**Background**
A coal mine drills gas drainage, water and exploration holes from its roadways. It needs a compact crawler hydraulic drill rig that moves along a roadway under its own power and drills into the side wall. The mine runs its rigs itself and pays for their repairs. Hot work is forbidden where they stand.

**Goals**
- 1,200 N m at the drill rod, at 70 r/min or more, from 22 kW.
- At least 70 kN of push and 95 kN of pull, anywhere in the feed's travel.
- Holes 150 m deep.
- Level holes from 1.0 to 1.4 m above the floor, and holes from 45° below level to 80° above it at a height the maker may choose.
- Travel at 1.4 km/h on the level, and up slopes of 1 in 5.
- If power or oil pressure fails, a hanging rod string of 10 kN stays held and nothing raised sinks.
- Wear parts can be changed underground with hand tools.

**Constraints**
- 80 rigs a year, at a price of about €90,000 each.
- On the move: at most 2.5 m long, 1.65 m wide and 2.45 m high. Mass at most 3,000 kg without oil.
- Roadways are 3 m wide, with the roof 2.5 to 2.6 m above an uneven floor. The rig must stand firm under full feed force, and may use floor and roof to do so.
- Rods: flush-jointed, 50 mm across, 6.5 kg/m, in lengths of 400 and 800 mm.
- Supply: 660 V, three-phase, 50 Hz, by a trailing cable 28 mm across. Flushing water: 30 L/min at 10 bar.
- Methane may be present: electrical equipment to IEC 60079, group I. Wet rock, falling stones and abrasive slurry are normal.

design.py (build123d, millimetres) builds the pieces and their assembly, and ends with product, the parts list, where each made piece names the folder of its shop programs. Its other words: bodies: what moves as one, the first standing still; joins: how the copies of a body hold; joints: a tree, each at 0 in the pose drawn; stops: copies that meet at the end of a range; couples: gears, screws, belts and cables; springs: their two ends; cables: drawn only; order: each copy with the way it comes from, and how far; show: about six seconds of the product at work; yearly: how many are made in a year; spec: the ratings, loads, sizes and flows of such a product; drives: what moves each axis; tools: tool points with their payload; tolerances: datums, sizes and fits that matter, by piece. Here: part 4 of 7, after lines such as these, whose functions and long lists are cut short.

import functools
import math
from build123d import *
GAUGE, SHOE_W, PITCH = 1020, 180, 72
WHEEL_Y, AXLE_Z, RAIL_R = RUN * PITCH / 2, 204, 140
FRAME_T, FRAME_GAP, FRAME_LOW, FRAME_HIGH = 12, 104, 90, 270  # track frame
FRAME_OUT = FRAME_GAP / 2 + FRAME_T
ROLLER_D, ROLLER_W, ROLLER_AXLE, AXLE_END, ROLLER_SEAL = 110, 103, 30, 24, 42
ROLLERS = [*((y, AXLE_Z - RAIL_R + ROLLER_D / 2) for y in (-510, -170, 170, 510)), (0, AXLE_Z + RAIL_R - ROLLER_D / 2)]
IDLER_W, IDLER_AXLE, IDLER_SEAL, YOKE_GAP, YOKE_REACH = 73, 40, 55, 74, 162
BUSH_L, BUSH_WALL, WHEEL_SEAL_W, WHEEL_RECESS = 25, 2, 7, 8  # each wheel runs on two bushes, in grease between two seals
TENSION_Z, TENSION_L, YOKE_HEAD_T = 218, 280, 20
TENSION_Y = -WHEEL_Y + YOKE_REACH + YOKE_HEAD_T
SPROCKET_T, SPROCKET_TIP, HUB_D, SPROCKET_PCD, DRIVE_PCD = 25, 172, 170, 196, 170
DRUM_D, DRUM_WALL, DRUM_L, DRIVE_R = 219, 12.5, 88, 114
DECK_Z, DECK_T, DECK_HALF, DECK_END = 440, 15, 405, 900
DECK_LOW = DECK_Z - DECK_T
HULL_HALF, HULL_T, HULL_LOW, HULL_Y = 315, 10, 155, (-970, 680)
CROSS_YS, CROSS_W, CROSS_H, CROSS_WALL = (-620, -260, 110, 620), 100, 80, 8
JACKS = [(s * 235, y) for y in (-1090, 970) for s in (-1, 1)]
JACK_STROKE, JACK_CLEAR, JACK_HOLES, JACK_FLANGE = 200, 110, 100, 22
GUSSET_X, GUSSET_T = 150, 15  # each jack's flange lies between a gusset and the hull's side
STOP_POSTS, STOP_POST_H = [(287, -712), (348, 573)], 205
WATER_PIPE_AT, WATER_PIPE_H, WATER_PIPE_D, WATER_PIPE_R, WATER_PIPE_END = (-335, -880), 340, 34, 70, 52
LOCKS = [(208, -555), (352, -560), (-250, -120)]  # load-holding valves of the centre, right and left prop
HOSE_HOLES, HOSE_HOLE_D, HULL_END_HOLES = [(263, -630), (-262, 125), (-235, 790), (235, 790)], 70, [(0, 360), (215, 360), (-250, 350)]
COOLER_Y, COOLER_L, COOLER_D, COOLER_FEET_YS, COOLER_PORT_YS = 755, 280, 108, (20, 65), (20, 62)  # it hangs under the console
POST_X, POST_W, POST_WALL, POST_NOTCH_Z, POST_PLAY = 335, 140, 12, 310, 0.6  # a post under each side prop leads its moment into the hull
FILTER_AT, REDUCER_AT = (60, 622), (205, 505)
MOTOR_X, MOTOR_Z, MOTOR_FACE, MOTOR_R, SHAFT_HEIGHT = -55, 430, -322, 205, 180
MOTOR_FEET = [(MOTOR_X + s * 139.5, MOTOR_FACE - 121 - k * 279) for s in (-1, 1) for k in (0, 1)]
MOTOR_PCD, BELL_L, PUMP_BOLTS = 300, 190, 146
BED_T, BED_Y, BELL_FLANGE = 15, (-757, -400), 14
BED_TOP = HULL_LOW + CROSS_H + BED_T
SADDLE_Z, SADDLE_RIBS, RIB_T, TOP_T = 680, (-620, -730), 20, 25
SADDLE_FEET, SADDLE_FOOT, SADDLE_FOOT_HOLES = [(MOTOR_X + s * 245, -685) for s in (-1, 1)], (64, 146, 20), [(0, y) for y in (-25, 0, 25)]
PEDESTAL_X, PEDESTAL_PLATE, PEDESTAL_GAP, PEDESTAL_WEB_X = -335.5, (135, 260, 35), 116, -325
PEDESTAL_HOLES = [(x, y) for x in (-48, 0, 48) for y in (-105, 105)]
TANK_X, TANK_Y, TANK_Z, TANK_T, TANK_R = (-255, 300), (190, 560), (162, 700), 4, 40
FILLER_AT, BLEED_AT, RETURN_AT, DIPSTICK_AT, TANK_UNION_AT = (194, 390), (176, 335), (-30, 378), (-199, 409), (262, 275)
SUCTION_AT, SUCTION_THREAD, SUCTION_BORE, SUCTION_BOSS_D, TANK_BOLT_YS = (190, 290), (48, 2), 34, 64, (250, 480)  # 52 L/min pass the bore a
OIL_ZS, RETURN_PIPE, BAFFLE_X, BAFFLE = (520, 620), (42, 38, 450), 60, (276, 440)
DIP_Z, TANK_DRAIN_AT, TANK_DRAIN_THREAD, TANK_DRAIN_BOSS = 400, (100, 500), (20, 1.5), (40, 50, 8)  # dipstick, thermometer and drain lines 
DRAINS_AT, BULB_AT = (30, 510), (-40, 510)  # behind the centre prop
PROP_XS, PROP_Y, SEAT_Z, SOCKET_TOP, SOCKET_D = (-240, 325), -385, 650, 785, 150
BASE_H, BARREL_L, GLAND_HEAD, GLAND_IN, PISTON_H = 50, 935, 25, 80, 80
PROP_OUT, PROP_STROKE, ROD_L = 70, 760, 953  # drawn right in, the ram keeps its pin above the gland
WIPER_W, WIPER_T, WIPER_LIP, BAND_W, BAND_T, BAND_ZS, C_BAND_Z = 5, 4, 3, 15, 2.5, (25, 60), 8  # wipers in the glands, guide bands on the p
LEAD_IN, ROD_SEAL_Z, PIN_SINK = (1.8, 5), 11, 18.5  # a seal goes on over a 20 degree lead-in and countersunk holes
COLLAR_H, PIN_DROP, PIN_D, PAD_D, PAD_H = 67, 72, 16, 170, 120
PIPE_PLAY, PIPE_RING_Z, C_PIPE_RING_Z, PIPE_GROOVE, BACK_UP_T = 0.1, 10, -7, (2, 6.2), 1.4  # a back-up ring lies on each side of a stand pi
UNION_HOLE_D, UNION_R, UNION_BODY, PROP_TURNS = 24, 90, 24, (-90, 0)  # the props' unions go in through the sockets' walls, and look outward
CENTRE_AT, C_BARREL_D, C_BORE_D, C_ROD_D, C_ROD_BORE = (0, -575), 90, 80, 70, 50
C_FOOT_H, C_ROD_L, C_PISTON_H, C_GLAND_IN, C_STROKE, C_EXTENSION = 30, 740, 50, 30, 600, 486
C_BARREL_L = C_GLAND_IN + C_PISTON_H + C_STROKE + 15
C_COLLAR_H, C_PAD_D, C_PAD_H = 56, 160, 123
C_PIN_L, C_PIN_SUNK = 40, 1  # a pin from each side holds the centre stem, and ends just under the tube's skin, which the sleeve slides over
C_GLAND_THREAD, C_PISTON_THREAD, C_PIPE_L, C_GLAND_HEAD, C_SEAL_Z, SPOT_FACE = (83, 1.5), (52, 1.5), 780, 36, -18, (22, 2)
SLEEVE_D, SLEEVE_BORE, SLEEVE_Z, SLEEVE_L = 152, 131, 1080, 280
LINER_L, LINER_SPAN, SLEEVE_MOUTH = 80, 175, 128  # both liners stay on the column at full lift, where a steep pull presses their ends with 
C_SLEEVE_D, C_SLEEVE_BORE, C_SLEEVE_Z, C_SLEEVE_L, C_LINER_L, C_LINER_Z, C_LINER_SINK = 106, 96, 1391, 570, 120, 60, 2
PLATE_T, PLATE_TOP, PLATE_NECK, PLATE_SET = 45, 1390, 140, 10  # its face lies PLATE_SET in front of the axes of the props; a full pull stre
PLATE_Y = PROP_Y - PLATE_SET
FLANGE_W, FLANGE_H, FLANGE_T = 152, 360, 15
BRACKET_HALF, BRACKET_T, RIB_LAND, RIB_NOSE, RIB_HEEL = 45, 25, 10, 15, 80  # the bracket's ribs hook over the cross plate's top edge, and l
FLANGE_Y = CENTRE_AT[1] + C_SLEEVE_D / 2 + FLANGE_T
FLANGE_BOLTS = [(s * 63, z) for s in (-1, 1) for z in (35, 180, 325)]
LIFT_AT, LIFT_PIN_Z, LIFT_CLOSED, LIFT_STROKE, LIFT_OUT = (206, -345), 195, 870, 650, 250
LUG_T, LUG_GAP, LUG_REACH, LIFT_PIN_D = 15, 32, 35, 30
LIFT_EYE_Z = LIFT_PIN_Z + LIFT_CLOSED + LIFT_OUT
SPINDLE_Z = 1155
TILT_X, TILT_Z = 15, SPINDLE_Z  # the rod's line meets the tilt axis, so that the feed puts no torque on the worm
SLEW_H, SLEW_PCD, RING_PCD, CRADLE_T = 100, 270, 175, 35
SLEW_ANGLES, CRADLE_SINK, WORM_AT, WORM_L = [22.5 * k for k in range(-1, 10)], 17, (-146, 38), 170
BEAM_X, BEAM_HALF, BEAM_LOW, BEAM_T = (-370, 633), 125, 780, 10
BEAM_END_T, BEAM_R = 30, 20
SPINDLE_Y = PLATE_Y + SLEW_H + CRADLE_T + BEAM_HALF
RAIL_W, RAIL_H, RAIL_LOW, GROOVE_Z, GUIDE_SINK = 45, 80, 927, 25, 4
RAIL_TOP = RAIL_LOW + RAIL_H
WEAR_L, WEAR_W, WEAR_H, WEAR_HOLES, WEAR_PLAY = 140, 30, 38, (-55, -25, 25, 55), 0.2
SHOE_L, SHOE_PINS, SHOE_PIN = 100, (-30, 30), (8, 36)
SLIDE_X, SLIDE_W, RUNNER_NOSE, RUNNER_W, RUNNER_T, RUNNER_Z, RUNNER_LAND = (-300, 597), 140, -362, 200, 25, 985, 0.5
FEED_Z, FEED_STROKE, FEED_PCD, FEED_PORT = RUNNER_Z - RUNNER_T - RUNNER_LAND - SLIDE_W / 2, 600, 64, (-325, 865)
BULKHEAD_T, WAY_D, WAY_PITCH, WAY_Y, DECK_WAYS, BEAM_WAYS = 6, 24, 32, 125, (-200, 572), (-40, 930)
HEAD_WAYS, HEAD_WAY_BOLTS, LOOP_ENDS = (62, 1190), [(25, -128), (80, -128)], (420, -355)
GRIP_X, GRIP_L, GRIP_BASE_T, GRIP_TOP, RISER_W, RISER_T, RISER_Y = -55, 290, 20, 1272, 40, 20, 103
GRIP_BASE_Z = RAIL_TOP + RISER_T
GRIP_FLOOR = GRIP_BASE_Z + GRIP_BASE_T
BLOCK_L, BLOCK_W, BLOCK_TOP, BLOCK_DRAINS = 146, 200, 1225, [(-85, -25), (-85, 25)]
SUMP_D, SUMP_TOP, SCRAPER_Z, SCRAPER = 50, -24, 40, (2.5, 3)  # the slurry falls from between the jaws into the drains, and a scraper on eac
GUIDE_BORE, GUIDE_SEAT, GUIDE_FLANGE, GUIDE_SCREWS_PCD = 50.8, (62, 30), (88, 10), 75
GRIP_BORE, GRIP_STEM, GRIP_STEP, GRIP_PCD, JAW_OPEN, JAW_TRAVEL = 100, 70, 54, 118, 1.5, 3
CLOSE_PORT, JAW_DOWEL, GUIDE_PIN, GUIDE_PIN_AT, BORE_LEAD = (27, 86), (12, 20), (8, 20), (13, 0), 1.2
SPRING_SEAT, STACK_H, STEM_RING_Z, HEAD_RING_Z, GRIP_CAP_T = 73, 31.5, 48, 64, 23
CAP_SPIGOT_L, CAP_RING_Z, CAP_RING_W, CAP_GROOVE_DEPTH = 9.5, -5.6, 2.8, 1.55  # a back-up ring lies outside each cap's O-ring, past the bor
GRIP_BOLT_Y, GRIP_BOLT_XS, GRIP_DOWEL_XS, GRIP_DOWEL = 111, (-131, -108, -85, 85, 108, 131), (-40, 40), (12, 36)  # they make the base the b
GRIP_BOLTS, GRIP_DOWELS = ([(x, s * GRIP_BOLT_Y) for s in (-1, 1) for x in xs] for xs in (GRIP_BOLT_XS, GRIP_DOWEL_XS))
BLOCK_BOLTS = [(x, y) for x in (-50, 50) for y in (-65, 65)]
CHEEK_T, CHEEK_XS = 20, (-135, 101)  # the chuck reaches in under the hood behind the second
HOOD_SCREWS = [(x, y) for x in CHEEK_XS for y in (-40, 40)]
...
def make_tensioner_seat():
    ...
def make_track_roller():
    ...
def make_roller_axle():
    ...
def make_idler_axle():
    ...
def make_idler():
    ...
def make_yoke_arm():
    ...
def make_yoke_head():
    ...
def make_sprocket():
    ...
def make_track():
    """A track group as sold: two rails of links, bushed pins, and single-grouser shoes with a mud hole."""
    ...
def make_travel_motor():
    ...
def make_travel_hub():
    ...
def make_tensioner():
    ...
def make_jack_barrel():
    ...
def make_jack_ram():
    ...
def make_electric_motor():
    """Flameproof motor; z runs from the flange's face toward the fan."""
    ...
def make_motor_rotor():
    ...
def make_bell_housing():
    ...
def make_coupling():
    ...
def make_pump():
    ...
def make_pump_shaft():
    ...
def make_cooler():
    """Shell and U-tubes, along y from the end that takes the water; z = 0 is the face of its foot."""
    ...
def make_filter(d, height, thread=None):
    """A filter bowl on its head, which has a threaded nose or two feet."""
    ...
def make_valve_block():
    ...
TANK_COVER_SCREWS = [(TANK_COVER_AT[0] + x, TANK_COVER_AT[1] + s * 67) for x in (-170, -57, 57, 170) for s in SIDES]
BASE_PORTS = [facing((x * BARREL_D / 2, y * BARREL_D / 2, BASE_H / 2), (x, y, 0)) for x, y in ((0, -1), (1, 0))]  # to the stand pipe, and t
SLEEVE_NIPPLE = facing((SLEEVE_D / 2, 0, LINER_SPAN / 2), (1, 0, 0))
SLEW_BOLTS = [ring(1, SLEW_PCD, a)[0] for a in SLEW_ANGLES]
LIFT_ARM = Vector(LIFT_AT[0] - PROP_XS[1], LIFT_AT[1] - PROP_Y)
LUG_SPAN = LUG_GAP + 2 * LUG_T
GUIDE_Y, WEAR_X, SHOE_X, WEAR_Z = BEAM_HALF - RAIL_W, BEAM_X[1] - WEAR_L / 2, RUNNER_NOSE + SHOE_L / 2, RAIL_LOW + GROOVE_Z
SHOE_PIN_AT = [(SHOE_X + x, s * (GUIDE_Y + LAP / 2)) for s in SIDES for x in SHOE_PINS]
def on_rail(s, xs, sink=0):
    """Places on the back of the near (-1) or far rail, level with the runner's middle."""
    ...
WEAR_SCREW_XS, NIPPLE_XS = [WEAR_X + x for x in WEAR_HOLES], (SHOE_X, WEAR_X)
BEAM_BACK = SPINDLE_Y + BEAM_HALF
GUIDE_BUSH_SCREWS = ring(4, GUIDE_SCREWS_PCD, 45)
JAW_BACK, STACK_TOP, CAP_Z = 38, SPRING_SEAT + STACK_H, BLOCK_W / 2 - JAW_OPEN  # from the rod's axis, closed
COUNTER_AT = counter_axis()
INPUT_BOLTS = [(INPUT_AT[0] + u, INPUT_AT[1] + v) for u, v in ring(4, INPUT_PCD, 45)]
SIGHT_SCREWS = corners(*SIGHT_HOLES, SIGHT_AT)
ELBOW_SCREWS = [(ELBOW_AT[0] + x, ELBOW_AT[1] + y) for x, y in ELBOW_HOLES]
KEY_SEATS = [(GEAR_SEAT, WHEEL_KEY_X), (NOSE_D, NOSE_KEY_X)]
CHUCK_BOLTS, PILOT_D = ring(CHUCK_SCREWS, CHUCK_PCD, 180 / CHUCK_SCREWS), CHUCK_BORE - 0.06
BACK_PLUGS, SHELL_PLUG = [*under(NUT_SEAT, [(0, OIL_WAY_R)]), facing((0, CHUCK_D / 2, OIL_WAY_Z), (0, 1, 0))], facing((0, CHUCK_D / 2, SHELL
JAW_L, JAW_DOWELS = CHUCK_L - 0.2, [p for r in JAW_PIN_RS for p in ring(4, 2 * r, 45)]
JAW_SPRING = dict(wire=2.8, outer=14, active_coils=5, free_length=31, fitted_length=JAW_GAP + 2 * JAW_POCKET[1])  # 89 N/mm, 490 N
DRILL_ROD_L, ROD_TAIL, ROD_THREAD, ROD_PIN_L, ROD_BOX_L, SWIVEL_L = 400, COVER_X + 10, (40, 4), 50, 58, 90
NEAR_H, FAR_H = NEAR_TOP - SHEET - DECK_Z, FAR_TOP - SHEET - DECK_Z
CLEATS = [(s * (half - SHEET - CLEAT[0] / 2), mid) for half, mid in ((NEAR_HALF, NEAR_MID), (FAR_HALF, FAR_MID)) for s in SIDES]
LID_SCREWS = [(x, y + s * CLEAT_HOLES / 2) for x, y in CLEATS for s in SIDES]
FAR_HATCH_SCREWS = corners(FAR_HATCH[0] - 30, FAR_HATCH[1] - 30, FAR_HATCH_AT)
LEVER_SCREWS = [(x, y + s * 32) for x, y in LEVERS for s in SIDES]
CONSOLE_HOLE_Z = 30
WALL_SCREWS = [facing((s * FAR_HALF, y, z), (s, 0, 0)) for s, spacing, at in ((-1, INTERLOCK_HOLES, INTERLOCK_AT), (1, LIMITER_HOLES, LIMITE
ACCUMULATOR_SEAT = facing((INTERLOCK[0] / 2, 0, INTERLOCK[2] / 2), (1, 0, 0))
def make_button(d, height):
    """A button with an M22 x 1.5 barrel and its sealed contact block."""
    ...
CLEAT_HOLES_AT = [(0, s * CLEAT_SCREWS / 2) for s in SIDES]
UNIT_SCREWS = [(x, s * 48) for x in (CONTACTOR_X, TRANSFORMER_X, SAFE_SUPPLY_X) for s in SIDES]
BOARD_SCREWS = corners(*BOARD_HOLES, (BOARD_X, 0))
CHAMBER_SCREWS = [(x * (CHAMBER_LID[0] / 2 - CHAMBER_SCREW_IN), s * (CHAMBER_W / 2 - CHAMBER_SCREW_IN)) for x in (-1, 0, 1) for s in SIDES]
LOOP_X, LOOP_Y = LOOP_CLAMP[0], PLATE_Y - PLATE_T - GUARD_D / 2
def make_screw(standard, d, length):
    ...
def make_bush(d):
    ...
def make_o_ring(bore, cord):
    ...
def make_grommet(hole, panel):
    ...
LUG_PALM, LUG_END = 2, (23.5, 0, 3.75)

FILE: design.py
def make_earth_lug():
    """A tubular terminal; the wire leaves along +x."""
    end, _, r = LUG_END
    with BuildPart() as terminal:
        Cylinder(6.5, LUG_PALM, align=UP)
        Box(8, 13, LUG_PALM, align=(Align.MIN, Align.CENTER, Align.MIN))
        for x, w, h, corner in ((8, 13, LUG_PALM, 0.4), (end - 11, 2 * r, 2 * r, r - 0.02)):
            with BuildSketch(Plane.YZ.offset(x)):
                with Locations((0, h / 2)):
                    RectangleRounded(w, h, corner)
        loft()
        with Locations(facing(LUG_END, (1, 0, 0))):
            Cylinder(r, 11, align=DOWN)
            Cylinder(2.75, 11, align=DOWN, mode=Mode.SUBTRACT)
        holes(8.4, [(0, 0)])
    return terminal.part


def make_shaft_seal(d, outside, w, dust_lip=False):
    r, h = d / 2, (outside - d) / 2
    case = [(0.93, 0), (1, 0.1), (1, 0.9), (0.93, 1), (0.76, 1), (0.72, 0.95), (0.72, 0.28)]
    lip = [(0.3, 0.28), (0.25, 0.42), (0.3, 0.56), (0.3, 0.76), (0.36, 0.8), (0.36, 0.88), (0.3, 0.95), (0.23, 0.95), (0, 0.72), (0.205, 0.28), (0.22, 0)]
    if dust_lip:
        lip[-1:-1] = [(0, 0.06), (0.04, 0.02), (0.21, 0.14)]
    with BuildPart() as seal:
        with BuildSketch(Plane.XZ):
            add(outline([*((r + a * h, b * w) for a, b in case), *((r + a * w, b * w) for a, b in lip)]))
            with Locations((r + 0.34 * w, 0.66 * w)):
                Circle(0.07 * w)  # garter spring
        revolve(axis=Axis.Z)
    return seal.part


def make_bearing_cup(bore, outside, width, cone, cup, r_in, r_out, roller, count, race, lean, apex, reach):
    slope = math.tan(math.radians(race))
    with BuildPart() as piece:
        Cylinder(outside / 2, cup, align=UP)
        fillet(piece.edges().filter_by(GeomType.CIRCLE).sort_by(Axis.Z)[0], r_out)
        Cone(0.04 - apex * slope, 0.04 + (cup - apex) * slope, cup, align=UP, mode=Mode.SUBTRACT)
    return piece.part


def make_bearing_cone(bore, outside, width, cone, cup, r_in, r_out, roller, count, race, lean, apex, reach):
    """The inner ring with its rollers and cage."""
    taper, length = math.radians(race - lean), 0.68 * cone
    low, high = width - 0.87 * cone, width - 0.19 * cone
    r_low, r_high = ((z - apex) * math.tan(math.radians(lean) - taper) + 0.05 for z in (low, high))
    cage, flare = (bore + outside) / 4 + 0.2 * roller, 0.41 * cone * math.tan(math.radians(lean))
    with BuildPart() as piece:
        with Locations((0, 0, (low + high) / 2)):
            Cone(cage - flare, cage + flare, 0.82 * cone)
            Cone(cage - flare - 0.12 * roller, cage + flare - 0.12 * roller, 0.82 * cone, mode=Mode.SUBTRACT)
        with Locations(*(Rot(0, 0, 360 * k / count) * Pos(0, 0, apex) * Rot(0, lean, 0) * Pos(0, 0, reach) for k in range(count))):
            Cone((reach - length / 2) * math.tan(taper), (reach + length / 2) * math.tan(taper), length)
        small, large = r_low + 0.12 * roller, r_high + 0.35 * roller
        revolve(outline([(bore / 2, width - cone), (small, width - cone), (small, low), (r_low, low), (r_high, high), (large, high), (large, width), (bore / 2, width, r_in)], Plane.XZ), Axis.Z)
    return piece.part


def make_key(w, h, length):
    with BuildPart() as key:
        with BuildSketch():
            SlotOverall(length, w)
        extrude(amount=h)
        chamfer(key.edges().group_by(Axis.Z)[0] + key.edges().group_by(Axis.Z)[-1], 0.5)
    return key.part


def make_dowel(d, length):
    return make_turned([(0, 0), (d / 2, 0, d / 10), (d / 2, length, d / 10), (0, length)])


def make_set_screw(d, length):
    with BuildPart() as screw:
        revolve(half_section([(0, -length), (d / 2, -length, 0.6), (d / 2, 0), (0, 0)]), Axis.Z)
        with BuildSketch():
            RegularPolygon(d / 4, 6, major_radius=False)
        extrude(amount=-2, mode=Mode.SUBTRACT)
    return screw.part


def make_slit_ring(d, bore, length, slit):
    """A spring pin or a circlip."""
    with BuildPart() as piece:
        add(make_tube(d, bore, length))
        Box(d, slit, 2 * length, align=(Align.MIN, Align.CENTER, Align.CENTER), mode=Mode.SUBTRACT)
    return piece.part


# ================================================================ Where each copy lies
def side(x, y=0, z=0):
    """For a piece drawn in y and z, with its own z along +x."""
    return Plane((x, y, z), (0, 1, 0), (1, 0, 0)).location


def front(y, x=0, z=0):
    """For a piece drawn in x and z, with its own z along -y."""
    return Plane((x, y, z), (1, 0, 0), (0, -1, 0)).location


def outward(s, out, y, z):
    """On the left (-1) or right track, at that distance outside its middle, with z pointing outward."""
    return Plane((s * (GAUGE / 2 + out), y, z), (0, s, 0), (s, 0, 0)).location


def head(x, at=(0, 0), turn=0):
    return side(x, SPINDLE_Y + at[0], SPINDLE_Z + at[1]) * Rot(0, 0, turn)


def each(places, local):
    return [place * step for place in places for step in local]


def on_props(z):
    return level(SEAT_Z + z, [(x, PROP_Y) for x in PROP_XS])


def in_sockets(z, turn=0):
    return [place * Rot(0, 0, own + turn) for place, own in zip(on_props(z), PROP_TURNS)]


def on_centre(z):
    return level(SADDLE_Z + z, [CENTRE_AT])


def both_sides(x, y, z):
    """On the beam, y from its middle, with a piece's own y pointing outward."""
    return [Pos(x, SPINDLE_Y + s * y, z) * Rot(0, 0, 90 - 90 * s) for s in SIDES]


def both_ends(wheels, half):
    """On each wheel's axis, with z pointing outward."""
    return each(wheels, level(half) + under(-half))


def on_beam(points):
    return [(x, SPINDLE_Y + y) for x, y in points]


FLIP, RADIAL = Rot(180, 0, 0), Rot(0, 90, 0)
ON_ROLLERS = [outward(s, 0, y, z) for s in SIDES for y, z in ROLLERS]
ON_IDLERS, ON_DRIVES = ([outward(s, 0, y, AXLE_Z) for s in SIDES] for y in (-WHEEL_Y, WHEEL_Y))
ON_JACKS, ON_LEVERS = [Pos(x, y, DECK_LOW) * Rot(0, 0, 180 * (y > 0)) for x, y in JACKS], level(FAR_TOP - SHEET, LEVERS)
ON_MOTOR = front(MOTOR_FACE, MOTOR_X, MOTOR_Z)
ON_BELL = Plane((MOTOR_X, MOTOR_FACE, MOTOR_Z), (-1, 0, 0), (0, 1, 0)).location
ON_SLEW = Plane((TILT_X, PLATE_Y, TILT_Z), (-1, 0, 0), (0, 1, 0)).location

ON_JAWS = [Plane((GRIP_X, SPINDLE_Y + s * JAW_OPEN, SPINDLE_Z), (1, 0, 0), (0, s, 0)).location for s in SIDES]
ON_EYES = [Plane((*LIFT_AT, z), way, way.cross(Vector(0, 0, 1))).location for z, way in ((LIFT_PIN_Z, Vector(0, -1)), (LIFT_EYE_Z, LIFT_ARM))]
ON_PINS, LUG_FACES = each(ON_EYES, level(LUG_SPAN / 2)), level(-LUG_SPAN / 2) + level(LUG_GAP / 2)
ON_RAILS = Pos(0, SPINDLE_Y, RAIL_LOW)
ON_SLEEVES = [place * Rot(0, 0, turn) for place, turn in zip(on_props(SLEEVE_Z - SEAT_Z), (135, 45))]
ON_PEDESTAL = level(DECK_Z, [(PEDESTAL_X, PROP_Y)])
ON_UNIONS = [base * mouth * Pos(0, 0, -SPOT_FACE[1]) for base in in_sockets(0, -45) for mouth in BASE_PORTS]
ON_UNIONS = [Plane(place.position, way, place.z_axis.direction).location for place, way in zip(ON_UNIONS, ((-1, -1, 0), (-1, 1, 0), (0, 0, -1), (0, 0, -1)))]
BACK_UP_ZS = level(-PIPE_GROOVE[1] / 2) + level(PIPE_GROOVE[1] / 2 - BACK_UP_T)
ON_CLAMPS = [*(Pos(*p) for p in BIG_GUARD_CLAMPS), Plane((LOOP_X, PLATE_Y - PLATE_T, LOOP_CLAMP[1]), (0, 0, 1), (0, -1, 0)).location]
ON_STARTER = Pos(*STARTER_AT, DECK_Z + STARTER_BASE_T)
ON_EARTHS = [ON_STARTER * Pos(*EARTH_INSIDE) * Rot(0, 0, -90), ON_STARTER * Pos(*EARTH_OUTSIDE) * Rot(0, 0, 90), Pos(*EARTH_ON_DECK, DECK_Z) * Rot(0, 0, -90)]
ON_CHAMBER = Pos(CHAMBER_X[0] + CHAMBER_LID[0] / 2, STARTER_AT[1], CHAMBER_Z[1])
ON_COUPLER = Plane((CHAMBER_X[0], *COUPLER_AT), (0, 1, 0), (-1, 0, 0)).location
ON_CLEAT = ON_COUPLER * Pos(ANCHOR_Y - COUPLER_AT[0], 0, TAIL_OUT - CLEAT_BLOCK[2] / 2)
ON_SPARE_ENTRY = Plane((NEAR_HALF, *SPARE_ENTRY_AT), (0, 1, 0), (1, 0, 0)).location
ON_INTERLOCK, ON_LIMITER = side(SHEET - FAR_HALF, *INTERLOCK_AT), Plane((FAR_HALF - SHEET, *LIMITER_AT), (0, -1, 0), (-1, 0, 0)).location
PISTON_Z = BASE_H + 15 + PROP_OUT
STEM_Z = PISTON_Z + PISTON_H + ROD_L
C_PISTON_Z = C_FOOT_H + C_ROD_L
C_BARREL_Z = C_PISTON_Z - C_GLAND_IN
C_STEM_Z = C_BARREL_Z + C_BARREL_L + 20 + C_EXTENSION
COVER_Z = TANK_Z[1] + 2 + 12
SPIN = math.degrees(math.atan2(COUNTER_AT[1], COUNTER_AT[0]))  # a tooth of the spindle's wheel points at the countershaft
MESH = math.degrees(math.atan2(INPUT_AT[1] - COUNTER_AT[1], INPUT_AT[0] - COUNTER_AT[0]))
INPUT_SPIN = MESH + (MESH - SPIN) * STAGE_1[2] / STAGE_1[1]
ON_SPINDLE, ON_COUNTER, ON_INPUT = head(0, turn=SPIN), head(0, COUNTER_AT, SPIN), head(0, INPUT_AT, INPUT_SPIN)
PINION_X = MOTOR_SHOULDER - MOTOR_SHAFT_L - 1


def bearing_places(axis, width):
    return [axis * Pos(0, 0, SHOULDERS[0] - width), axis * Pos(0, 0, SHOULDERS[1] + width) * FLIP]


PLACES = {
    "Belly plate": level(HULL_LOW - 6),
    "Cross tube": [side(-CROSS_L / 2, y, HULL_LOW + CROSS_H / 2) for y in CROSS_YS],
    "Hull side": [side(-HULL_HALF), side(HULL_HALF - HULL_T)],
    "Hull end": [front(y, 0, (HULL_LOW + DECK_LOW) / 2) for y in (HULL_Y[0] + HULL_T, HULL_Y[1])],
    **{name: [side(-GUSSET_X - GUSSET_T), side(GUSSET_X)] for name in ("Near gusset", "Far gusset")},
    "Deck bulkhead": [side(DECK_WAYS[0])],
    "Motor bed": level(HULL_LOW + CROSS_H),
    "Column post": [Pos(s * POST_X, PROP_Y, BED_TOP) * Rot(0, 0, 90 - 90 * s) for s in SIDES],
    "Cylinder lug": each(ON_EYES[:1], LUG_FACES),
    "Inner frame plate": [side(-GAUGE / 2 + FRAME_GAP / 2), side(GAUGE / 2 - FRAME_OUT)],
    "Drive drum": [side(x, WHEEL_Y, AXLE_Z) for x in (-CROSS_L / 2, CROSS_L / 2 - DRUM_L)],
    "Drive cheek": [side(DRUM_L - CROSS_L / 2), side(CROSS_L / 2 - DRUM_L - FRAME_T)],
    "Outer frame plate": [side(-GAUGE / 2 - FRAME_OUT), side(GAUGE / 2 + FRAME_GAP / 2)],
    "Frame top": level(FRAME_HIGH, [(s * GAUGE / 2, y) for s in SIDES for y in (-345, 345)]),
    "Tensioner seat": [front(TENSION_Y + TENSION_L + 20, s * GAUGE / 2, TENSION_Z) for s in SIDES],
    "Deck": level(DECK_LOW),
    "Lifting lug": [Pos(-FAR_HALF, 794, DECK_Z + 20) * Rot(0, 180, 0), Pos(FAR_HALF, 794, DECK_Z)],
    "Right socket": level(DECK_Z, [(PROP_XS[1], PROP_Y)]),
    "Socket seat": on_props(-20)[1:],
    "Stop post": level(DECK_Z, STOP_POSTS),
    "Post cap": level(DECK_Z + STOP_POST_H, STOP_POSTS),
    "Stop button": level(DECK_Z + STOP_POST_H + 8, STOP_POSTS),
    "Water pipe": level(DECK_Z, [WATER_PIPE_AT]),
    "Pedestal pad": ON_PEDESTAL,
    "Deck grommet": level(DECK_LOW, HOSE_HOLES),
    "Wall grommet": [side(-HULL_HALF, *ROLLERS[-1]), front(HULL_Y[0] + HULL_T, *HULL_END_HOLES[1]), front(BEAM_BACK, *FEED_PORT), front(HULL_Y[1], *HULL_END_HOLES[0]),
                     side(HULL_HALF - HULL_T, *ROLLERS[-1]), front(HULL_Y[0] + HULL_T, *HULL_END_HOLES[2]), front(HULL_Y[1], *HULL_END_HOLES[2])],
    "Sheet grommet": [front(NEAR_Y[1], *CABLE_HOLE), side(-FAR_HALF, BIG_GUARD_CLAMPS[0][1], DECK_Z + CONSOLE_HOLE_Z)],

    "Track": [Pos(s * GAUGE / 2, 0, AXLE_Z) for s in SIDES],
    "Track roller": ON_ROLLERS,
    "Roller bush": both_ends(ON_ROLLERS, ROLLER_W / 2 - WHEEL_RECESS - BUSH_L),
    "Roller seal": both_ends(ON_ROLLERS, ROLLER_W / 2 - WHEEL_RECESS),
    "Roller axle": ON_ROLLERS,
    "Roller washer": both_ends(ON_ROLLERS, FRAME_OUT),
    "Roller bolt": both_ends(ON_ROLLERS, FRAME_OUT + 5),
    "Idler": ON_IDLERS,
    "Idler bush": both_ends(ON_IDLERS, IDLER_W / 2 - WHEEL_RECESS - BUSH_L),
    "Idler seal": both_ends(ON_IDLERS, IDLER_W / 2 - WHEEL_RECESS),
    "Idler axle": ON_IDLERS,
    "Axle washer": both_ends(ON_IDLERS, FRAME_OUT + 0.3),
    "Axle bolt": both_ends(ON_IDLERS, FRAME_OUT + 5.3),
    "Yoke arm": [side(s * GAUGE / 2 + d, -WHEEL_Y, AXLE_Z) for s in SIDES for d in (-YOKE_GAP / 2 - FRAME_T, YOKE_GAP / 2)],
    "Yoke head": [front(TENSION_Y, s * GAUGE / 2, TENSION_Z) for s in SIDES],
    "Tensioner": [facing((s * GAUGE / 2, TENSION_Y, TENSION_Z), (0, 1, 0)) for s in SIDES],
    "Tensioner screw": [facing((s * GAUGE / 2, TENSION_Y + TENSION_L + 20, TENSION_Z), (0, 1, 0)) for s in SIDES],
    "Travel motor": ON_DRIVES,
    "Travel hub": ON_DRIVES,
    "Travel motor screw": each(ON_DRIVES, under(-FRAME_OUT, ring(8, DRIVE_PCD, 22.5))),
    "Sprocket": each(ON_DRIVES, level(-SPROCKET_T / 2)),
    "Sprocket screw": each(ON_DRIVES, level(SPROCKET_T / 2, ring(8, SPROCKET_PCD))),
    "Jack barrel": ON_JACKS,
    "Jack ram": ON_JACKS,
    "Jack screw": under(DECK_LOW - JACK_FLANGE, JACK_BOLTS),

    "Electric motor": [ON_MOTOR],
    "Motor rotor": [ON_MOTOR],
    "Motor bolt": under(HULL_LOW + CROSS_H, MOTOR_FEET),
    "Coupling": [ON_BELL],
    "Bell housing": [ON_BELL],
    "Bell housing screw": each([ON_BELL], level(BELL_FLANGE, ring(4, MOTOR_PCD, 45))),
    "Pump": each([ON_BELL], level(BELL_L)),
    "Pump shaft": each([ON_BELL], level(BELL_L)),
    "Pump screw": each([ON_BELL], level(BELL_L + 16, ring(2, PUMP_BOLTS))),
    "Oil cooler": level(DECK_LOW, [(0, COOLER_Y)]),
    "Cooler screw": under(DECK_LOW - 10, COOLER_FEET),
    "Pressure filter": level(DECK_Z, [FILTER_AT]),
    "Filter screw": level(DECK_Z + 12, FILTER_BOLTS),
    "Lock valve": level(DECK_Z, LOCKS),
    "Lock valve screw": level(DECK_Z + 36, LOCK_BOLTS),

    "Tank floor": level(TANK_Z[0]),
    "Tank wall": level(TANK_Z[0] + TANK_T),
    "Tank front": [front(TANK_Y[0] + TANK_T, 0, TANK_Z[0] + TANK_T)],
    "Tank baffle": [side(BAFFLE_X, TANK_Y[0] + TANK_T + BAFFLE[0] / 2, TANK_Z[0] + TANK_T + BAFFLE[1] / 2)],
    "Tank top": level(TANK_Z[1] - 8),
    "Tank ear": [Pos(x, sum(TANK_BOLT_YS) / 2, DECK_Z) * Rot(0, 0, turn) for x, turn in zip(TANK_EAR_XS, (180, 0))],
    "Suction boss": [front(TANK_Y[0], *SUCTION_AT)],
    "Suction strainer": [front(TANK_Y[0] - 3, *SUCTION_AT)],
    "Drain boss": level(TANK_Z[0], [TANK_DRAIN_AT]),
    "Tank plug": under(TANK_Z[0] - TANK_DRAIN_BOSS[2], [TANK_DRAIN_AT]),
    "Tank screw": level(DECK_Z + 10, TANK_BOLTS),
    "Tank gasket": level(TANK_Z[1]),
    "Tank cover": level(TANK_Z[1] + 2),
    "Return pipe": under(TANK_Z[1] + 2, [RETURN_AT]),
    "Tank cover bolt": level(COVER_Z, TANK_COVER_SCREWS),
    "Filler": level(COVER_Z, [FILLER_AT]),
    "Return filter": level(COVER_Z, [RETURN_AT]),
    "Test point": level(COVER_Z, [BLEED_AT]),
    "Reducing valve": [Pos(*REDUCER_AT, TANK_Z[1]) * Rot(0, 0, 90)],
    "Reducing valve screw": level(TANK_Z[1] + 36, REDUCER_BOLTS),
    "Dipstick": level(TANK_Z[1], [DIPSTICK_AT]),
    "Drain manifold": level(TANK_Z[1], [DRAINS_AT]),
    "Thermometer bulb": level(TANK_Z[1], [BULB_AT]),
    "Tank union": level(TANK_Z[1], [TANK_UNION_AT]),

    "Saddle foot": level(DECK_Z, SADDLE_FEET),
    "Saddle rib": [front(y) for y in SADDLE_RIBS],
    "Saddle top": level(SADDLE_Z - TOP_T),
    "Saddle screw": level(BRIDGE_Z, SADDLE_BOLTS),
    "Pedestal foot": each(ON_PEDESTAL, level(PEDESTAL_PLATE[2])),
    "Pedestal rib": [front(PROP_Y + y) for y in (PEDESTAL_GAP / 2 + TOP_T, -PEDESTAL_GAP / 2)],
    "Pedestal web": [side(PEDESTAL_WEB_X, PROP_Y, (PEDESTAL_Z + SEAT_Z - TOP_T) / 2)],
    "Pedestal top": on_props(-TOP_T)[:1],
    "Left socket": in_sockets(0)[:1],
    "Pedestal screw": each(ON_PEDESTAL, level(PEDESTAL_Z - DECK_Z, PEDESTAL_HOLES)),

    "Prop base": in_sockets(0, -45),
    "Stand pipe": on_props(BASE_H - 5),
    "Prop barrel": on_props(BASE_H),
    "Socket bolt": each(in_sockets(BASE_H / 2), [facing((0, s * SOCKET_D / 2, 0), (0, s, 0)) for s in SIDES]),
    "Prop union": ON_UNIONS,
    "Prop gland": on_props(BASE_H + BARREL_L),
    "Gland ring": on_props(BASE_H + BARREL_L - 51),
    "Rod seal": each(on_props(BASE_H + BARREL_L + ROD_SEAL_Z), [FLIP]),
    "Rod wiper": on_props(BASE_H + BARREL_L + GLAND_HEAD - WIPER_LIP - WIPER_W),
    "Prop piston": on_props(PISTON_Z),
    "Piston seal": on_props(PISTON_Z + 12),
    "Guide band": each(on_props(PISTON_Z), [Pos(0, 0, z + 0.1) for z in BAND_ZS]),
    "Pipe ring": on_props(PISTON_Z + PIPE_RING_Z),
    "Pipe back-up ring": each(on_props(PISTON_Z + PIPE_RING_Z) + on_centre(C_PISTON_Z + C_PIPE_RING_Z), BACK_UP_ZS),
    "Prop rod": on_props(PISTON_Z + PISTON_H),
    "Pad stem": on_props(STEM_Z),
    "Stem ring": on_props(STEM_Z - 106),
    "Stem pin": each(on_props(STEM_Z - PIN_DROP), [front(45)]),
    "Roof pad": on_props(STEM_Z + COLLAR_H),
    "Centre foot": on_centre(0),
    "Centre foot screw": each(on_centre(0), under(-TOP_T, ring(4, 56, 45))),
    "Centre pipe": on_centre(C_FOOT_H),
    "Centre rod": on_centre(C_FOOT_H),
    "Centre piston": on_centre(C_PISTON_Z),
    "Centre piston seal": on_centre(C_PISTON_Z + 30),
    "Centre guide band": on_centre(C_PISTON_Z + C_BAND_Z + 0.1),
    "Centre pipe ring": on_centre(C_PISTON_Z + C_PIPE_RING_Z),
    "Centre gland": on_centre(C_BARREL_Z),
    "Centre rod seal": on_centre(C_BARREL_Z + C_SEAL_Z),
    "Centre rod wiper": each(on_centre(C_BARREL_Z - C_GLAND_HEAD + WIPER_LIP + WIPER_W), [FLIP]),
    "Centre gland ring": on_centre(C_BARREL_Z + 24.4),
    "Centre barrel": on_centre(C_BARREL_Z),
    "Centre cap": on_centre(C_BARREL_Z + C_BARREL_L),
    "Centre extension": on_centre(C_STEM_Z - C_EXTENSION),
    "Centre stem": on_centre(C_STEM_Z),
    "Centre stem pin": each(on_centre(C_STEM_Z - PIN_DROP), [Rot(0, 0, turn) * front(C_PIN_L + C_PIN_SUNK - C_BARREL_D / 2) for turn in (0, 180)]),
    "Centre pad": on_centre(C_STEM_Z + C_COLLAR_H),

    "Guide sleeve": ON_SLEEVES,
    "Sleeve liner": each(ON_SLEEVES, level(0) + level(LINER_SPAN - LINER_L)),
    "Grease nipple": each(ON_SLEEVES, [SLEEVE_NIPPLE]) + each([ON_RAILS], [place for s in SIDES for place in on_rail(s, NIPPLE_XS)]),
    "Cross plate": [front(PLATE_Y, TILT_X, TILT_Z)],
    "Bracket rib": [side(-BRACKET_HALF), side(BRACKET_HALF - BRACKET_T)],
    "Bracket plate": [front(FLANGE_Y + FLANGE_T, CENTRE_AT[0], C_SLEEVE_Z + FLANGE_H / 2)],
    "Sleeve flange": [front(FLANGE_Y, CENTRE_AT[0], C_SLEEVE_Z + FLANGE_H / 2)],
    "Flange screw": [front(FLANGE_Y - FLANGE_T, x, C_SLEEVE_Z + z) for x, z in FLANGE_BOLTS],
    "Centre sleeve": level(C_SLEEVE_Z, [CENTRE_AT]),
    "Centre liner": level(C_SLEEVE_Z + C_LINER_Z, [CENTRE_AT]) + level(C_SLEEVE_Z + C_SLEEVE_L - C_LINER_SINK - C_LINER_L, [CENTRE_AT]),
    "Lift lug": each(ON_EYES[1:], LUG_FACES),
    "Lift barrel": level(LIFT_PIN_Z, [LIFT_AT]),
    "Lift rod": ON_EYES[1:],
    "Cylinder pin": ON_PINS,
    "Pin circlip": each(ON_PINS, level(-LUG_SPAN - 2.15)),
    "Slew housing": [ON_SLEW],
    "Slew ring": [ON_SLEW],
    "Slew housing screw": each([ON_SLEW], level(20, SLEW_BOLTS)),
    "Cradle screw": each([ON_SLEW], level(SLEW_H + CRADLE_T - CRADLE_SINK, ring(12, RING_PCD, 15))),

    "Cradle": [front(PLATE_Y + SLEW_H + CRADLE_T, TILT_X, TILT_Z)],
    "Beam channel": [side(BEAM_X[0], SPINDLE_Y, BEAM_LOW)],
    **{name: [ON_RAILS] for name in ("Near rail", "Far rail", "Near guide housing", "Far guide housing")},
    "Beam bulkhead": [side(BEAM_WAYS[0])],
    "Beam end": [side(BEAM_X[0] - BEAM_END_T, SPINDLE_Y, FEED_Z)],
    "Feed barrel": [side(BEAM_X[0], SPINDLE_Y, FEED_Z)],
    "Feed rod": [side(BEAM_X[0], SPINDLE_Y, FEED_Z)],
    "Feed barrel screw": each([side(BEAM_X[0], SPINDLE_Y, FEED_Z)], under(-BEAM_END_T, ring(4, FEED_PCD, 45))),
    "Feed rod screw": each([side(SLIDE_X[1], SPINDLE_Y, FEED_Z)], level(20, ring(4, FEED_PCD, 45))),
    "Slide tube": [side(SLIDE_X[0], SPINDLE_Y, FEED_Z)],
    "Slide end": [side(SLIDE_X[1], SPINDLE_Y, FEED_Z)],
    "Runner": level(RUNNER_Z - RUNNER_T, on_beam([(0, 0)])),
    "Slide shoe": both_sides(SHOE_X, GUIDE_Y, WEAR_Z),
    "Shoe pin": level(WEAR_Z + (WEAR_H - SHOE_PIN[1]) / 2, on_beam(SHOE_PIN_AT)),
    "Wear guide": both_sides(WEAR_X, GUIDE_Y, WEAR_Z),
    "Guide screw": each([ON_RAILS], [place for s in SIDES for place in on_rail(s, WEAR_SCREW_XS, GUIDE_SINK)]),

    "Gripper riser": both_sides(GRIP_X, RISER_Y, RAIL_TOP),
    "Base dowel": level(GRIP_BASE_Z - GRIP_DOWEL[1] / 2, on_beam((GRIP_X + x, y) for x, y in GRIP_DOWELS)),
    "Gripper base": level(GRIP_BASE_Z, on_beam([(GRIP_X, 0)])),
    "Gripper screw": level(GRIP_FLOOR, on_beam((GRIP_X + x, y) for x, y in GRIP_BOLTS)),
    "Gripper cheek": [head(GRIP_X + x - CHEEK_T / 2) for x in CHEEK_XS],
    "Gripper hood": [side(GRIP_X, SPINDLE_Y, GRIP_TOP)],
    "Hood screw": level(GRIP_TOP, on_beam((GRIP_X + x, y) for x, y in (*HOOD_SCREWS, HOOD_PLUG))),
    "Hood nut": under(GRIP_TOP - SHEET, on_beam([(GRIP_X + HOOD_PLUG[0], HOOD_PLUG[1])])),
    "Gripper block": [front(SPINDLE_Y, GRIP_X, SPINDLE_Z)],
    "Block screw": under(GRIP_BASE_Z + 9, on_beam((GRIP_X + x, y) for x, y in BLOCK_BOLTS)),
    "Guide bush": [head(GRIP_X - BLOCK_L / 2) * FLIP],
    "Guide bush screw": [head(GRIP_X - BLOCK_L / 2 - GUIDE_FLANGE[1], at) * FLIP for at in GUIDE_BUSH_SCREWS],
    "Gripper piston": ON_JAWS,
    "Gripper stem ring": each(ON_JAWS, level(STEM_RING_Z)),
    "Gripper scraper": each(ON_JAWS, level(SCRAPER_Z)),
    "Gripper piston ring": each(ON_JAWS, level(HEAD_RING_Z)),
    "Stem back-up ring": each(ON_JAWS, level(STEM_RING_Z - 2 - BACK_UP_T)),
    "Piston back-up ring": each(ON_JAWS, level(HEAD_RING_Z + 2)),
    "Gripper jaw": ON_JAWS,
    "Gripper dowel": each(ON_JAWS, level(JAW_BACK - 8)),
    "Jaw screw": each(ON_JAWS, under(JAW_BACK - 6, [(s * 15, 0) for s in SIDES])),
    "Disc springs": each(ON_JAWS, level(SPRING_SEAT)),
    "Gripper cap": each(ON_JAWS, level(CAP_Z)),
    "Guide pin": each(ON_JAWS, level(STACK_TOP - GUIDE_PIN[1] / 2, [GUIDE_PIN_AT])),
    "Gripper cap ring": each(ON_JAWS, level(CAP_Z + CAP_RING_Z)),
    "Cap back-up ring": each(ON_JAWS, level(CAP_Z + CAP_RING_Z + CAP_RING_W / 2)),
    "Gripper cap screw": each(ON_JAWS, level(CAP_Z + GRIP_CAP_T - 10.5, ring(6, GRIP_PCD))),

    "Head foot": level(RUNNER_Z, on_beam([(0, 0)])),

    "Case screw": under(RUNNER_Z, on_beam(CASE_BOLTS)),
    "Foot screw": level(RUNNER_Z + HEAD_FOOT_T, on_beam(FOOT_BOLTS)),
    "Foot dowel": level(RUNNER_Z - 18, on_beam(FOOT_DOWELS)),
    "Elbow block": level(RUNNER_Z + HEAD_FOOT_T, on_beam([ELBOW_AT])),
    "Elbow screw": level(RUNNER_Z + HEAD_FOOT_T + ELBOW[2], on_beam(ELBOW_SCREWS)),
    "Gear case": [head(JOINT_X)],
    "Gear cover": [head(JOINT_X)],
    "Joint dowel": [head(JOINT_X - 15, at) for at in JOINT_DOWELS],
    "Joint screw": [head(COVER_X, at) for at in JOINT_BOLTS],
    "Sight cover": level(SPINDLE_Z + CASE_TOP, on_beam([SIGHT_AT])),
    "Sight cover screw": level(SPINDLE_Z + CASE_TOP + 6, on_beam(SIGHT_SCREWS)),
    "Leak-off union": level(SPINDLE_Z + CASE_TOP + 6, on_beam([(SIGHT_AT[0] + FILL_X, SIGHT_AT[1])])),
    "Drain plug": [head(COVER_X, DRAIN_AT)],
    "Head bulkhead": [side(CASE_X - BULKHEAD_T)],
    "Bulkhead screw": [head(CASE_X - BULKHEAD_T, at) * FLIP for at in HEAD_WAY_BOLTS],
    "Spindle bearing cup": bearing_places(head(0), MAIN_BEARING[2]),
    "Spindle bearing cone": bearing_places(head(0), MAIN_BEARING[2]),
    "Counter bearing cup": bearing_places(head(0, COUNTER_AT), COUNTER_BEARING[2]),
    "Counter bearing cone": bearing_places(head(0, COUNTER_AT), COUNTER_BEARING[2]),
    "Spindle seal": [head(COVER_X - 3) * FLIP],
    "Spindle": [ON_SPINDLE],
    "Spindle key": [ON_SPINDLE * Rot(0, 0, turn) * Pos(d / 2 - 5.5, 0, z) * RADIAL for d, z in KEY_SEATS for turn in (0, 180)],
    "Spindle wheel": each([ON_SPINDLE], level(WHEEL_X)),
    "Spindle spacer": each([ON_SPINDLE], level(WHEEL_X + WHEEL_W)),
    "Spindle shim": each([ON_SPINDLE], level(SHOULDERS[1] - SHIM_T)),
    "Countershaft": [ON_COUNTER],
    "Counter key": [ON_COUNTER * Pos(COUNTER_SEAT / 2 - 5, 0, COUNTER_KEY_X) * RADIAL],
    "Counter wheel": each([ON_COUNTER], level(COUNTER_WHEEL_X)),
    "Counter shim": each([ON_COUNTER], level(SHOULDERS[1] - SHIM_T)),
    "Head motor": [head(COVER_X, INPUT_AT)],
    "Head motor shaft": each([ON_INPUT], level(COVER_X)),
    "Head motor screw": [head(COVER_X + 18, at) for at in INPUT_BOLTS],
    "Motor pinion": each([ON_INPUT], level(PINION_X)),
    "Pinion washer": each([ON_INPUT], under(PINION_X)),
    "Pinion bolt": each([ON_INPUT], under(PINION_X - 5)),
    "Thrust ring": each([ON_SPINDLE], level(THRUST_X[0])),
    "Outer thrust seal": each([ON_SPINDLE], level(THRUST_X[0] + THRUST_RING_ZS[0])),
    "Inner thrust seal": each([ON_SPINDLE], level(THRUST_X[0] + THRUST_RING_ZS[1])),
    "Chuck back": each([ON_SPINDLE], level(BACK_X)),
    "Oil plug": [ON_SPINDLE * Pos(0, 0, x) * place * Pos(0, 0, -0.2) for x, places in ((BACK_X, BACK_PLUGS), (CHUCK_X, [SHELL_PLUG])) for place in places],
    "Face ring": each([ON_SPINDLE], level(BACK_X + PILOT_L - FACE_RING_SEAT[1] / 2, [(0, CHUCK_PCD / 2)])),
    "Spindle nut": each([ON_SPINDLE], level(BACK_X + NUT_SEAT - 13)),
    "Chuck shell": each([ON_SPINDLE], level(CHUCK_X)),
    "Chuck sleeve": each([ON_SPINDLE], level(CHUCK_X)),
    "Gap strip": [ON_SPINDLE * Pos(0, 0, CHUCK_X + (CHUCK_L - STRIP_L) / 2) * Rot(0, 0, 90 * k - STRIP_ANGLE / 2) for k in range(4)],
    "Chuck jaw": [ON_SPINDLE * Pos(0, 0, CHUCK_X + (CHUCK_L - JAW_L) / 2) * Rot(0, 0, 90 * k) for k in range(4)],
    "Jaw spring": [ON_SPINDLE * Rot(0, 0, 90 * k) * front(JAW_SPRING["fitted_length"] / 2, JAW_SPRING_R, CHUCK_X + z) for k in range(4) for z in JAW_SPRING_ZS],
    "Chuck cap": each([ON_SPINDLE], level(CHUCK_X - CHUCK_CAP_T)),
    "Jaw dowel": each([ON_SPINDLE], level(CHUCK_X - CHUCK_CAP_T, JAW_DOWELS)),
    "Chuck screw": each([ON_SPINDLE], under(CHUCK_X - CHUCK_CAP_T, CHUCK_BOLTS)),
    "Chuck housing": [head(CASE_X)],
    "Distributor": [head(DISTRIBUTOR_X)],
    "Distributor ring": [head(DISTRIBUTOR_X + z) for z in DISTRIBUTOR_RING_ZS],
    "Distributor back-up ring": [head(DISTRIBUTOR_X + z + by) for z, by in zip(DISTRIBUTOR_RING_ZS, (-2 - BACK_UP_T, 2))],
    "Hold pin": [head(CASE_X - HOLD_PIN[1] / 2, LEAK_HOLES[0])],
    "Hub seal": [head(HUB_SEAL_X)],
    "Housing dowel": [head(CASE_X - SHROUD_DOWEL[1] / 2, at) for at in SHROUD_DOWELS],
    "Housing cover": level(SPINDLE_Z + FILTER_SEAT, on_beam([(HOUSING_COVER_X, 0)])),
    "Housing cover screw": level(SPINDLE_Z + FILTER_SEAT + HOUSING_COVER[2], on_beam([(COVER_SCREW_X, 0)])),
    "Chuck housing screw": [head(CASE_X - 20, at) * FLIP for at in SHROUD_BOLTS],
    "Chuck filter": level(SPINDLE_Z + FILTER_SEAT, on_beam([(CHUCK_FILTER_X, 0)])),
    "Drill rod": each([ON_SPINDLE], level(ROD_TAIL - 2 * DRILL_ROD_L)),
    "Tail rod": each([ON_SPINDLE], level(ROD_TAIL - DRILL_ROD_L)),

    "Near box": level(DECK_Z),
    "Near box back": [front(NEAR_Y[1])],
    "Console": level(DECK_Z),
    "Box foot": [Pos(x, y, DECK_Z) * Rot(0, 0, 180 * (x < 0)) for x, y in NEAR_FEET + FAR_FEET],
    "Box screw": level(DECK_Z + BOX_FOOT[2], BOX_BOLTS),
    "Lid cleat": level(DECK_Z + NEAR_H - CLEAT[2], CLEATS[:2]) + level(DECK_Z + FAR_H - CLEAT[2], CLEATS[2:]),
    "Near lid": [side(0, 0, DECK_Z + NEAR_H)],
    "Console lid": [side(0, 0, DECK_Z + FAR_H)],
    "Lid screw": level(NEAR_TOP, LID_SCREWS[:4]) + level(FAR_TOP, LID_SCREWS[4:]),
    "Near hatch": level(NEAR_TOP),
    "Console hatch": level(FAR_TOP),
    "Hatch screw": level(NEAR_TOP + HATCH_T, NEAR_HATCH_SCREWS) + level(FAR_TOP + HATCH_T, FAR_HATCH_SCREWS),
    "Hatch nut": under(NEAR_TOP - SHEET, NEAR_HATCH_SCREWS) + under(FAR_TOP - SHEET, FAR_HATCH_SCREWS),
    "Strip screw": level(NEAR_TOP + HATCH_T, [STRIP_SCREW]),
    "Strip nut": under(NEAR_TOP - SHEET, [STRIP_SCREW]),
    "Methane monitor": level(NEAR_TOP + HATCH_T, [MONITOR_AT]),
    "Monitor screw": level(NEAR_TOP + HATCH_T + 6, corners(*MONITOR_HOLES, MONITOR_AT)),
    "Legend plate": level(NEAR_TOP + HATCH_T, [(START_AT[0], START_AT[1] + (LEGEND[0] - LEGEND[1]) / 2)]),
    "Start button": level(NEAR_TOP + HATCH_T + LEGEND[2], [START_AT]),
    "Pressure gauge": level(FAR_TOP + HATCH_T, GAUGES),
    "Oil thermometer": level(FAR_TOP + HATCH_T, [LEVEL_GAUGE_AT]),
    "Travel valve": ON_LEVERS,
    "Valve rocker": ON_LEVERS,
    "Travel valve screw": level(FAR_TOP, LEVER_SCREWS),
    "Lever": each(ON_LEVERS, level(-5)),
    "Lever nut": each(ON_LEVERS, level(14)),
    "Knob": each(ON_LEVERS, level(LEVER_L - 24)),
    "Valve bank": level(DECK_Z, [(0, BANK_Y)]),
    "Valve bank screw": level(DECK_Z + 14, BANK_BOLTS),
    "Interlock valve": [ON_INTERLOCK],
    "Accumulator": [ON_INTERLOCK * ACCUMULATOR_SEAT],
    "Reach limiter": [ON_LIMITER],
    "Wall screw": WALL_SCREWS,
    "Cable coupler": [ON_COUPLER],
    "Entry cap": [ON_SPARE_ENTRY],
    "Coupler nut": each([ON_SPARE_ENTRY], under(-SHEET)),
    "Cable anchor": [side(ON_CLEAT.position.X, ANCHOR_Y, DECK_Z + ANCHOR[1] / 2)],
    "Cable cleat": [ON_CLEAT],
    "Cleat screw": each([ON_CLEAT], level(CLEAT_BLOCK[2], CLEAT_HOLES_AT)),
    "Terminal chamber": [ON_CHAMBER],
    "Chamber lid": [ON_CHAMBER],
    "Chamber screw": each([ON_CHAMBER], level(CHAMBER_LID[2], CHAMBER_SCREWS)),
    "Line bushing": [ON_STARTER * facing((STARTER_WALL - STARTER[0] / 2, *STARTER_ENTRIES[0][1:]), (1, 0, 0))],
    "Starter base": level(DECK_Z, [STARTER_AT]),
    "Starter case": [ON_STARTER],
    "Starter flange": each([ON_STARTER], level(STARTER[2] - STARTER_FLANGE[2])),
    "Starter screw": each([ON_STARTER], level(0, STARTER_BOLTS)),
    "Earth lug": ON_EARTHS,
    "Earth screw": each(ON_EARTHS, level(LUG_PALM)),
    "Starter lid": each([ON_STARTER], level(STARTER[2])),
    "Starter lid screw": each([ON_STARTER], level(STARTER[2] + STARTER_LID_T, STARTER_SCREWS)),
    **{name: [ON_STARTER * facing((s * STARTER[0] / 2, y, z), (s, 0, 0))] for name, (s, y, z) in zip(("Starter gland", "Control gland"), STARTER_ENTRIES[1:])},
    "Contactor": each([ON_STARTER], level(0, [(CONTACTOR_X, 0)])),
    "Control supply": each([ON_STARTER], level(0, [(TRANSFORMER_X, 0)])),
    "Safe supply": each([ON_STARTER], level(0, [(SAFE_SUPPLY_X, 0)])),
    "Switchgear screw": each([ON_STARTER], level(4, UNIT_SCREWS)),
    "Isolator": each([ON_STARTER], level(STARTER[2], [(ISOLATOR_X, 0)])),
    "Standoff": each([ON_STARTER], under(STARTER[2], BOARD_SCREWS)),
    "Relay board": each([ON_STARTER], level(STARTER[2] - STANDOFF_H - BOARD[2], [(BOARD_X, 0)])),
    "Board screw": each([ON_STARTER], under(STARTER[2] - STANDOFF_H - BOARD[2], BOARD_SCREWS)),
    "Long hose guard": level(0),
    "Loop hose guard": level(0),
    "Saddle clamp": ON_CLAMPS,
    "Clamp screw": each(ON_CLAMPS, level(2, [(0, s * CLAMP_HOLES / 2) for s in SIDES])),
}

# Socket screws are 12.9, hexagon bolts 8.8; all are set with medium thread locker, and the joints of the gear case with flange sealant.
SCREWS = {
    "Roller bolt": ("ISO4017", 12, 25), "Axle bolt": ("ISO4017", 16, 30), "Tensioner screw": ("ISO4762", 16, 45), "Travel motor screw": ("ISO4762", 12, 25), "Sprocket screw": ("ISO4017", 12, 40),
    "Jack screw": ("ISO4762", 12, 35), "Motor bolt": ("ISO4017", 12, 35), "Bell housing screw": ("ISO4017", 16, 30), "Pump screw": ("ISO4762", 12, 35), "Cooler screw": ("ISO4762", 10, 25),
    "Filter screw": ("ISO4762", 10, 25), "Lock valve screw": ("ISO4762", 8, 50), "Reducing valve screw": ("ISO4762", 8, 45), "Tank screw": ("ISO4762", 12, 25), "Tank cover bolt": ("ISO4017", 8, 25), "Saddle screw": ("ISO4762", 12, 35),
    "Pedestal screw": ("ISO4762", 20, 65), "Socket bolt": ("ISO4017", 16, 30), "Centre foot screw": ("ISO4762", 10, 40), "Flange screw": ("ISO4762", 12, 30), "Slew housing screw": ("ISO4762", 16, 45), "Cradle screw": ("ISO4762", 16, 40),
    "Feed barrel screw": ("ISO4762", 16, 55), "Feed rod screw": ("ISO4762", 16, 45), "Guide screw": ("ISO4762", 8, 20), "Gripper screw": ("ISO4762", 12, 35), "Hood screw": ("ISO7380", 8, 12),
    "Block screw": ("ISO4762", 12, 30), "Jaw screw": ("ISO4762", 6, 16), "Gripper cap screw": ("ISO4762", 10, 30), "Case screw": ("ISO10642", 16, 45), "Foot screw": ("ISO4762", 16, 45),
    "Joint screw": ("ISO4762", 10, 90), "Sight cover screw": ("ISO4762", 6, 16), "Head motor screw": ("ISO4017", 12, 35), "Pinion bolt": ("ISO4017", 12, 30), "Chuck screw": ("ISO4762", 8, 160),
    "Chuck housing screw": ("ISO4762", 12, 40), "Box screw": ("ISO4762", 10, 20), "Lid screw": ("ISO7380", 8, 12), "Hatch screw": ("ISO7380", 8, 16), "Monitor screw": ("ISO7380", 6, 12),
    "Travel valve screw": ("ISO7380", 6, 12), "Valve bank screw": ("ISO4762", 10, 25), "Starter screw": ("ISO4762", 10, 30), "Starter lid screw": ("ISO4762", 8, 30), "Switchgear screw": ("ISO4762", 6, 12),
    "Board screw": ("ISO7045", 3, 6), "Clamp screw": ("ISO4762", 8, 12), "Earth screw": ("ISO4017", 8, 12), "Guide bush screw": ("ISO4762", 6, 20), "Bulkhead screw": ("ISO4762", 8, 20), "Strip screw": ("ISO7380", 6, 16),
    "Wall screw": ("ISO7380", 8, 12), "Cleat screw": ("ISO4762", 8, 55), "Chamber screw": ("ISO4762", 8, 30), "Housing cover screw": ("ISO7380", 8, 16), "Elbow screw": ("ISO4762", 8, 45),
}
O_RINGS = {"Gland ring": (105, 3), "Pipe ring": (15.5, 2.5), "Stem ring": (70, 3), "Centre gland ring": (76, 2), "Gripper stem ring": (65, 3), "Gripper piston ring": (95, 3), "Gripper cap ring": (96, 2),
           "Centre pipe ring": (15.5, 2.5), "Distributor ring": (135, 3), "Outer thrust seal": (90, 2), "Inner thrust seal": (80, 2), "Face ring": (6, 2)}


def fit(name, piece=None):
    """The copies of a piece, each at its place. Screws and O-rings are drawn from their tables."""
    piece = piece or (make_screw(*SCREWS[name]) if name in SCREWS else make_o_ring(*O_RINGS[name]))
    return [place * piece for place in PLACES[name]]


if __name__ == "__main__":
    assembly = Compound(children=[
        *fit("Belly plate", make_belly_plate()),  # Belly plate
        *fit("Cross tube", make_cross_tube()),  # Cross tube
        *fit("Hull side", make_hull_side()),  # Hull side
        *fit("Hull end", make_hull_end()),  # Hull end
        *fit("Near gusset", make_near_gusset()),  # Near gusset
        *fit("Far gusset", make_far_gusset()),  # Far gusset
        *fit("Deck bulkhead", make_deck_bulkhead()),  # Deck bulkhead
        *fit("Motor bed", make_motor_bed()),  # Motor bed
        *fit("Column post", make_column_post()),  # Column post
        *fit("Cylinder lug", make_cylinder_lug()),  # Cylinder lug
        *fit("Inner frame plate", make_inner_frame_plate()),  # Inner frame plate
        *fit("Drive drum", make_drive_drum()),  # Drive drum
        *fit("Drive cheek", make_drive_cheek()),  # Drive cheek
        *fit("Outer frame plate", make_outer_frame_plate()),  # Outer frame plate
        *fit("Frame top", make_frame_top()),  # Frame top
        *fit("Tensioner seat", make_tensioner_seat()),  # Tensioner seat
        *fit("Deck", make_deck()),  # Deck
        *fit("Lifting lug", make_lifting_lug()),  # Lifting lug
        *fit("Right socket", make_right_socket()),  # Right socket
        *fit("Socket seat", make_socket_seat()),  # Socket seat
        *fit("Stop post", make_stop_post()),  # Stop post
        *fit("Post cap", make_post_cap()),  # Post cap
        *fit("Stop button", make_button(60, 48)),  # Stop button
        *fit("Water pipe", make_water_pipe()),  # Water pipe
        *fit("Pedestal pad", make_pedestal_pad()),  # Pedestal pad
        *fit("Deck grommet", make_grommet(HOSE_HOLE_D, DECK_T)),  # Deck grommet
        *fit("Wall grommet", make_grommet(HOSE_HOLE_D, HULL_T)),  # Wall grommet
        *fit("Sheet grommet", make_grommet(SHEET_HOLE_D, SHEET)),  # Sheet grommet
        *fit("Track", make_track()),  # Track
        *fit("Track roller", make_track_roller()),  # Track roller
        *fit("Roller bush", make_bush(ROLLER_AXLE)),  # Roller bush
        *fit("Roller seal", make_shaft_seal(ROLLER_AXLE, ROLLER_SEAL, WHEEL_SEAL_W)),  # Roller seal
        *fit("Roller axle", make_roller_axle()),  # Roller axle
        *fit("Roller washer", make_tube(35, 13, 5)),  # Roller washer
        *fit("Roller bolt"),  # Roller bolt
        *fit("Idler", make_idler()),  # Idler
        *fit("Idler bush", make_bush(IDLER_AXLE)),  # Idler bush
        *fit("Idler seal", make_shaft_seal(IDLER_AXLE, IDLER_SEAL, WHEEL_SEAL_W)),  # Idler seal
        *fit("Idler axle", make_idler_axle()),  # Idler axle
        *fit("Axle washer", make_tube(56, 17.5, 5)),  # Axle washer
        *fit("Axle bolt"),  # Axle bolt
        *fit("Yoke arm", make_yoke_arm()),  # Yoke arm
        *fit("Yoke head", make_yoke_head()),  # Yoke head
        *fit("Tensioner", make_tensioner()),  # Tensioner
        *fit("Tensioner screw"),  # Tensioner screw
        *fit("Travel motor", make_travel_motor()),  # Travel motor
        *fit("Travel hub", make_travel_hub()),  # Travel hub
        *fit("Travel motor screw"),  # Travel motor screw
        *fit("Sprocket", make_sprocket()),  # Sprocket
        *fit("Sprocket screw"),  # Sprocket screw
        *fit("Jack barrel", make_jack_barrel()),  # Jack barrel
        *fit("Jack ram", make_jack_ram()),  # Jack ram
        *fit("Jack screw"),  # Jack screw
        *fit("Electric motor", make_electric_motor()),  # Electric motor
        *fit("Motor rotor", make_motor_rotor()),  # Motor rotor
        *fit("Motor bolt"),  # Motor bolt
        *fit("Coupling", make_coupling()),  # Coupling
        *fit("Bell housing", make_bell_housing()),  # Bell housing
        *fit("Bell housing screw"),  # Bell housing screw
        *fit("Pump", make_pump()),  # Pump
        *fit("Pump shaft", make_pump_shaft()),  # Pump shaft
        *fit("Pump screw"),  # Pump screw
        *fit("Oil cooler", make_cooler()),  # Oil cooler
        *fit("Cooler screw"),  # Cooler screw
        *fit("Pressure filter", make_filter(72, 190)),  # Pressure filter
        *fit("Filter screw"),  # Filter screw
        *fit("Lock valve", make_valve_block()),  # Lock valve
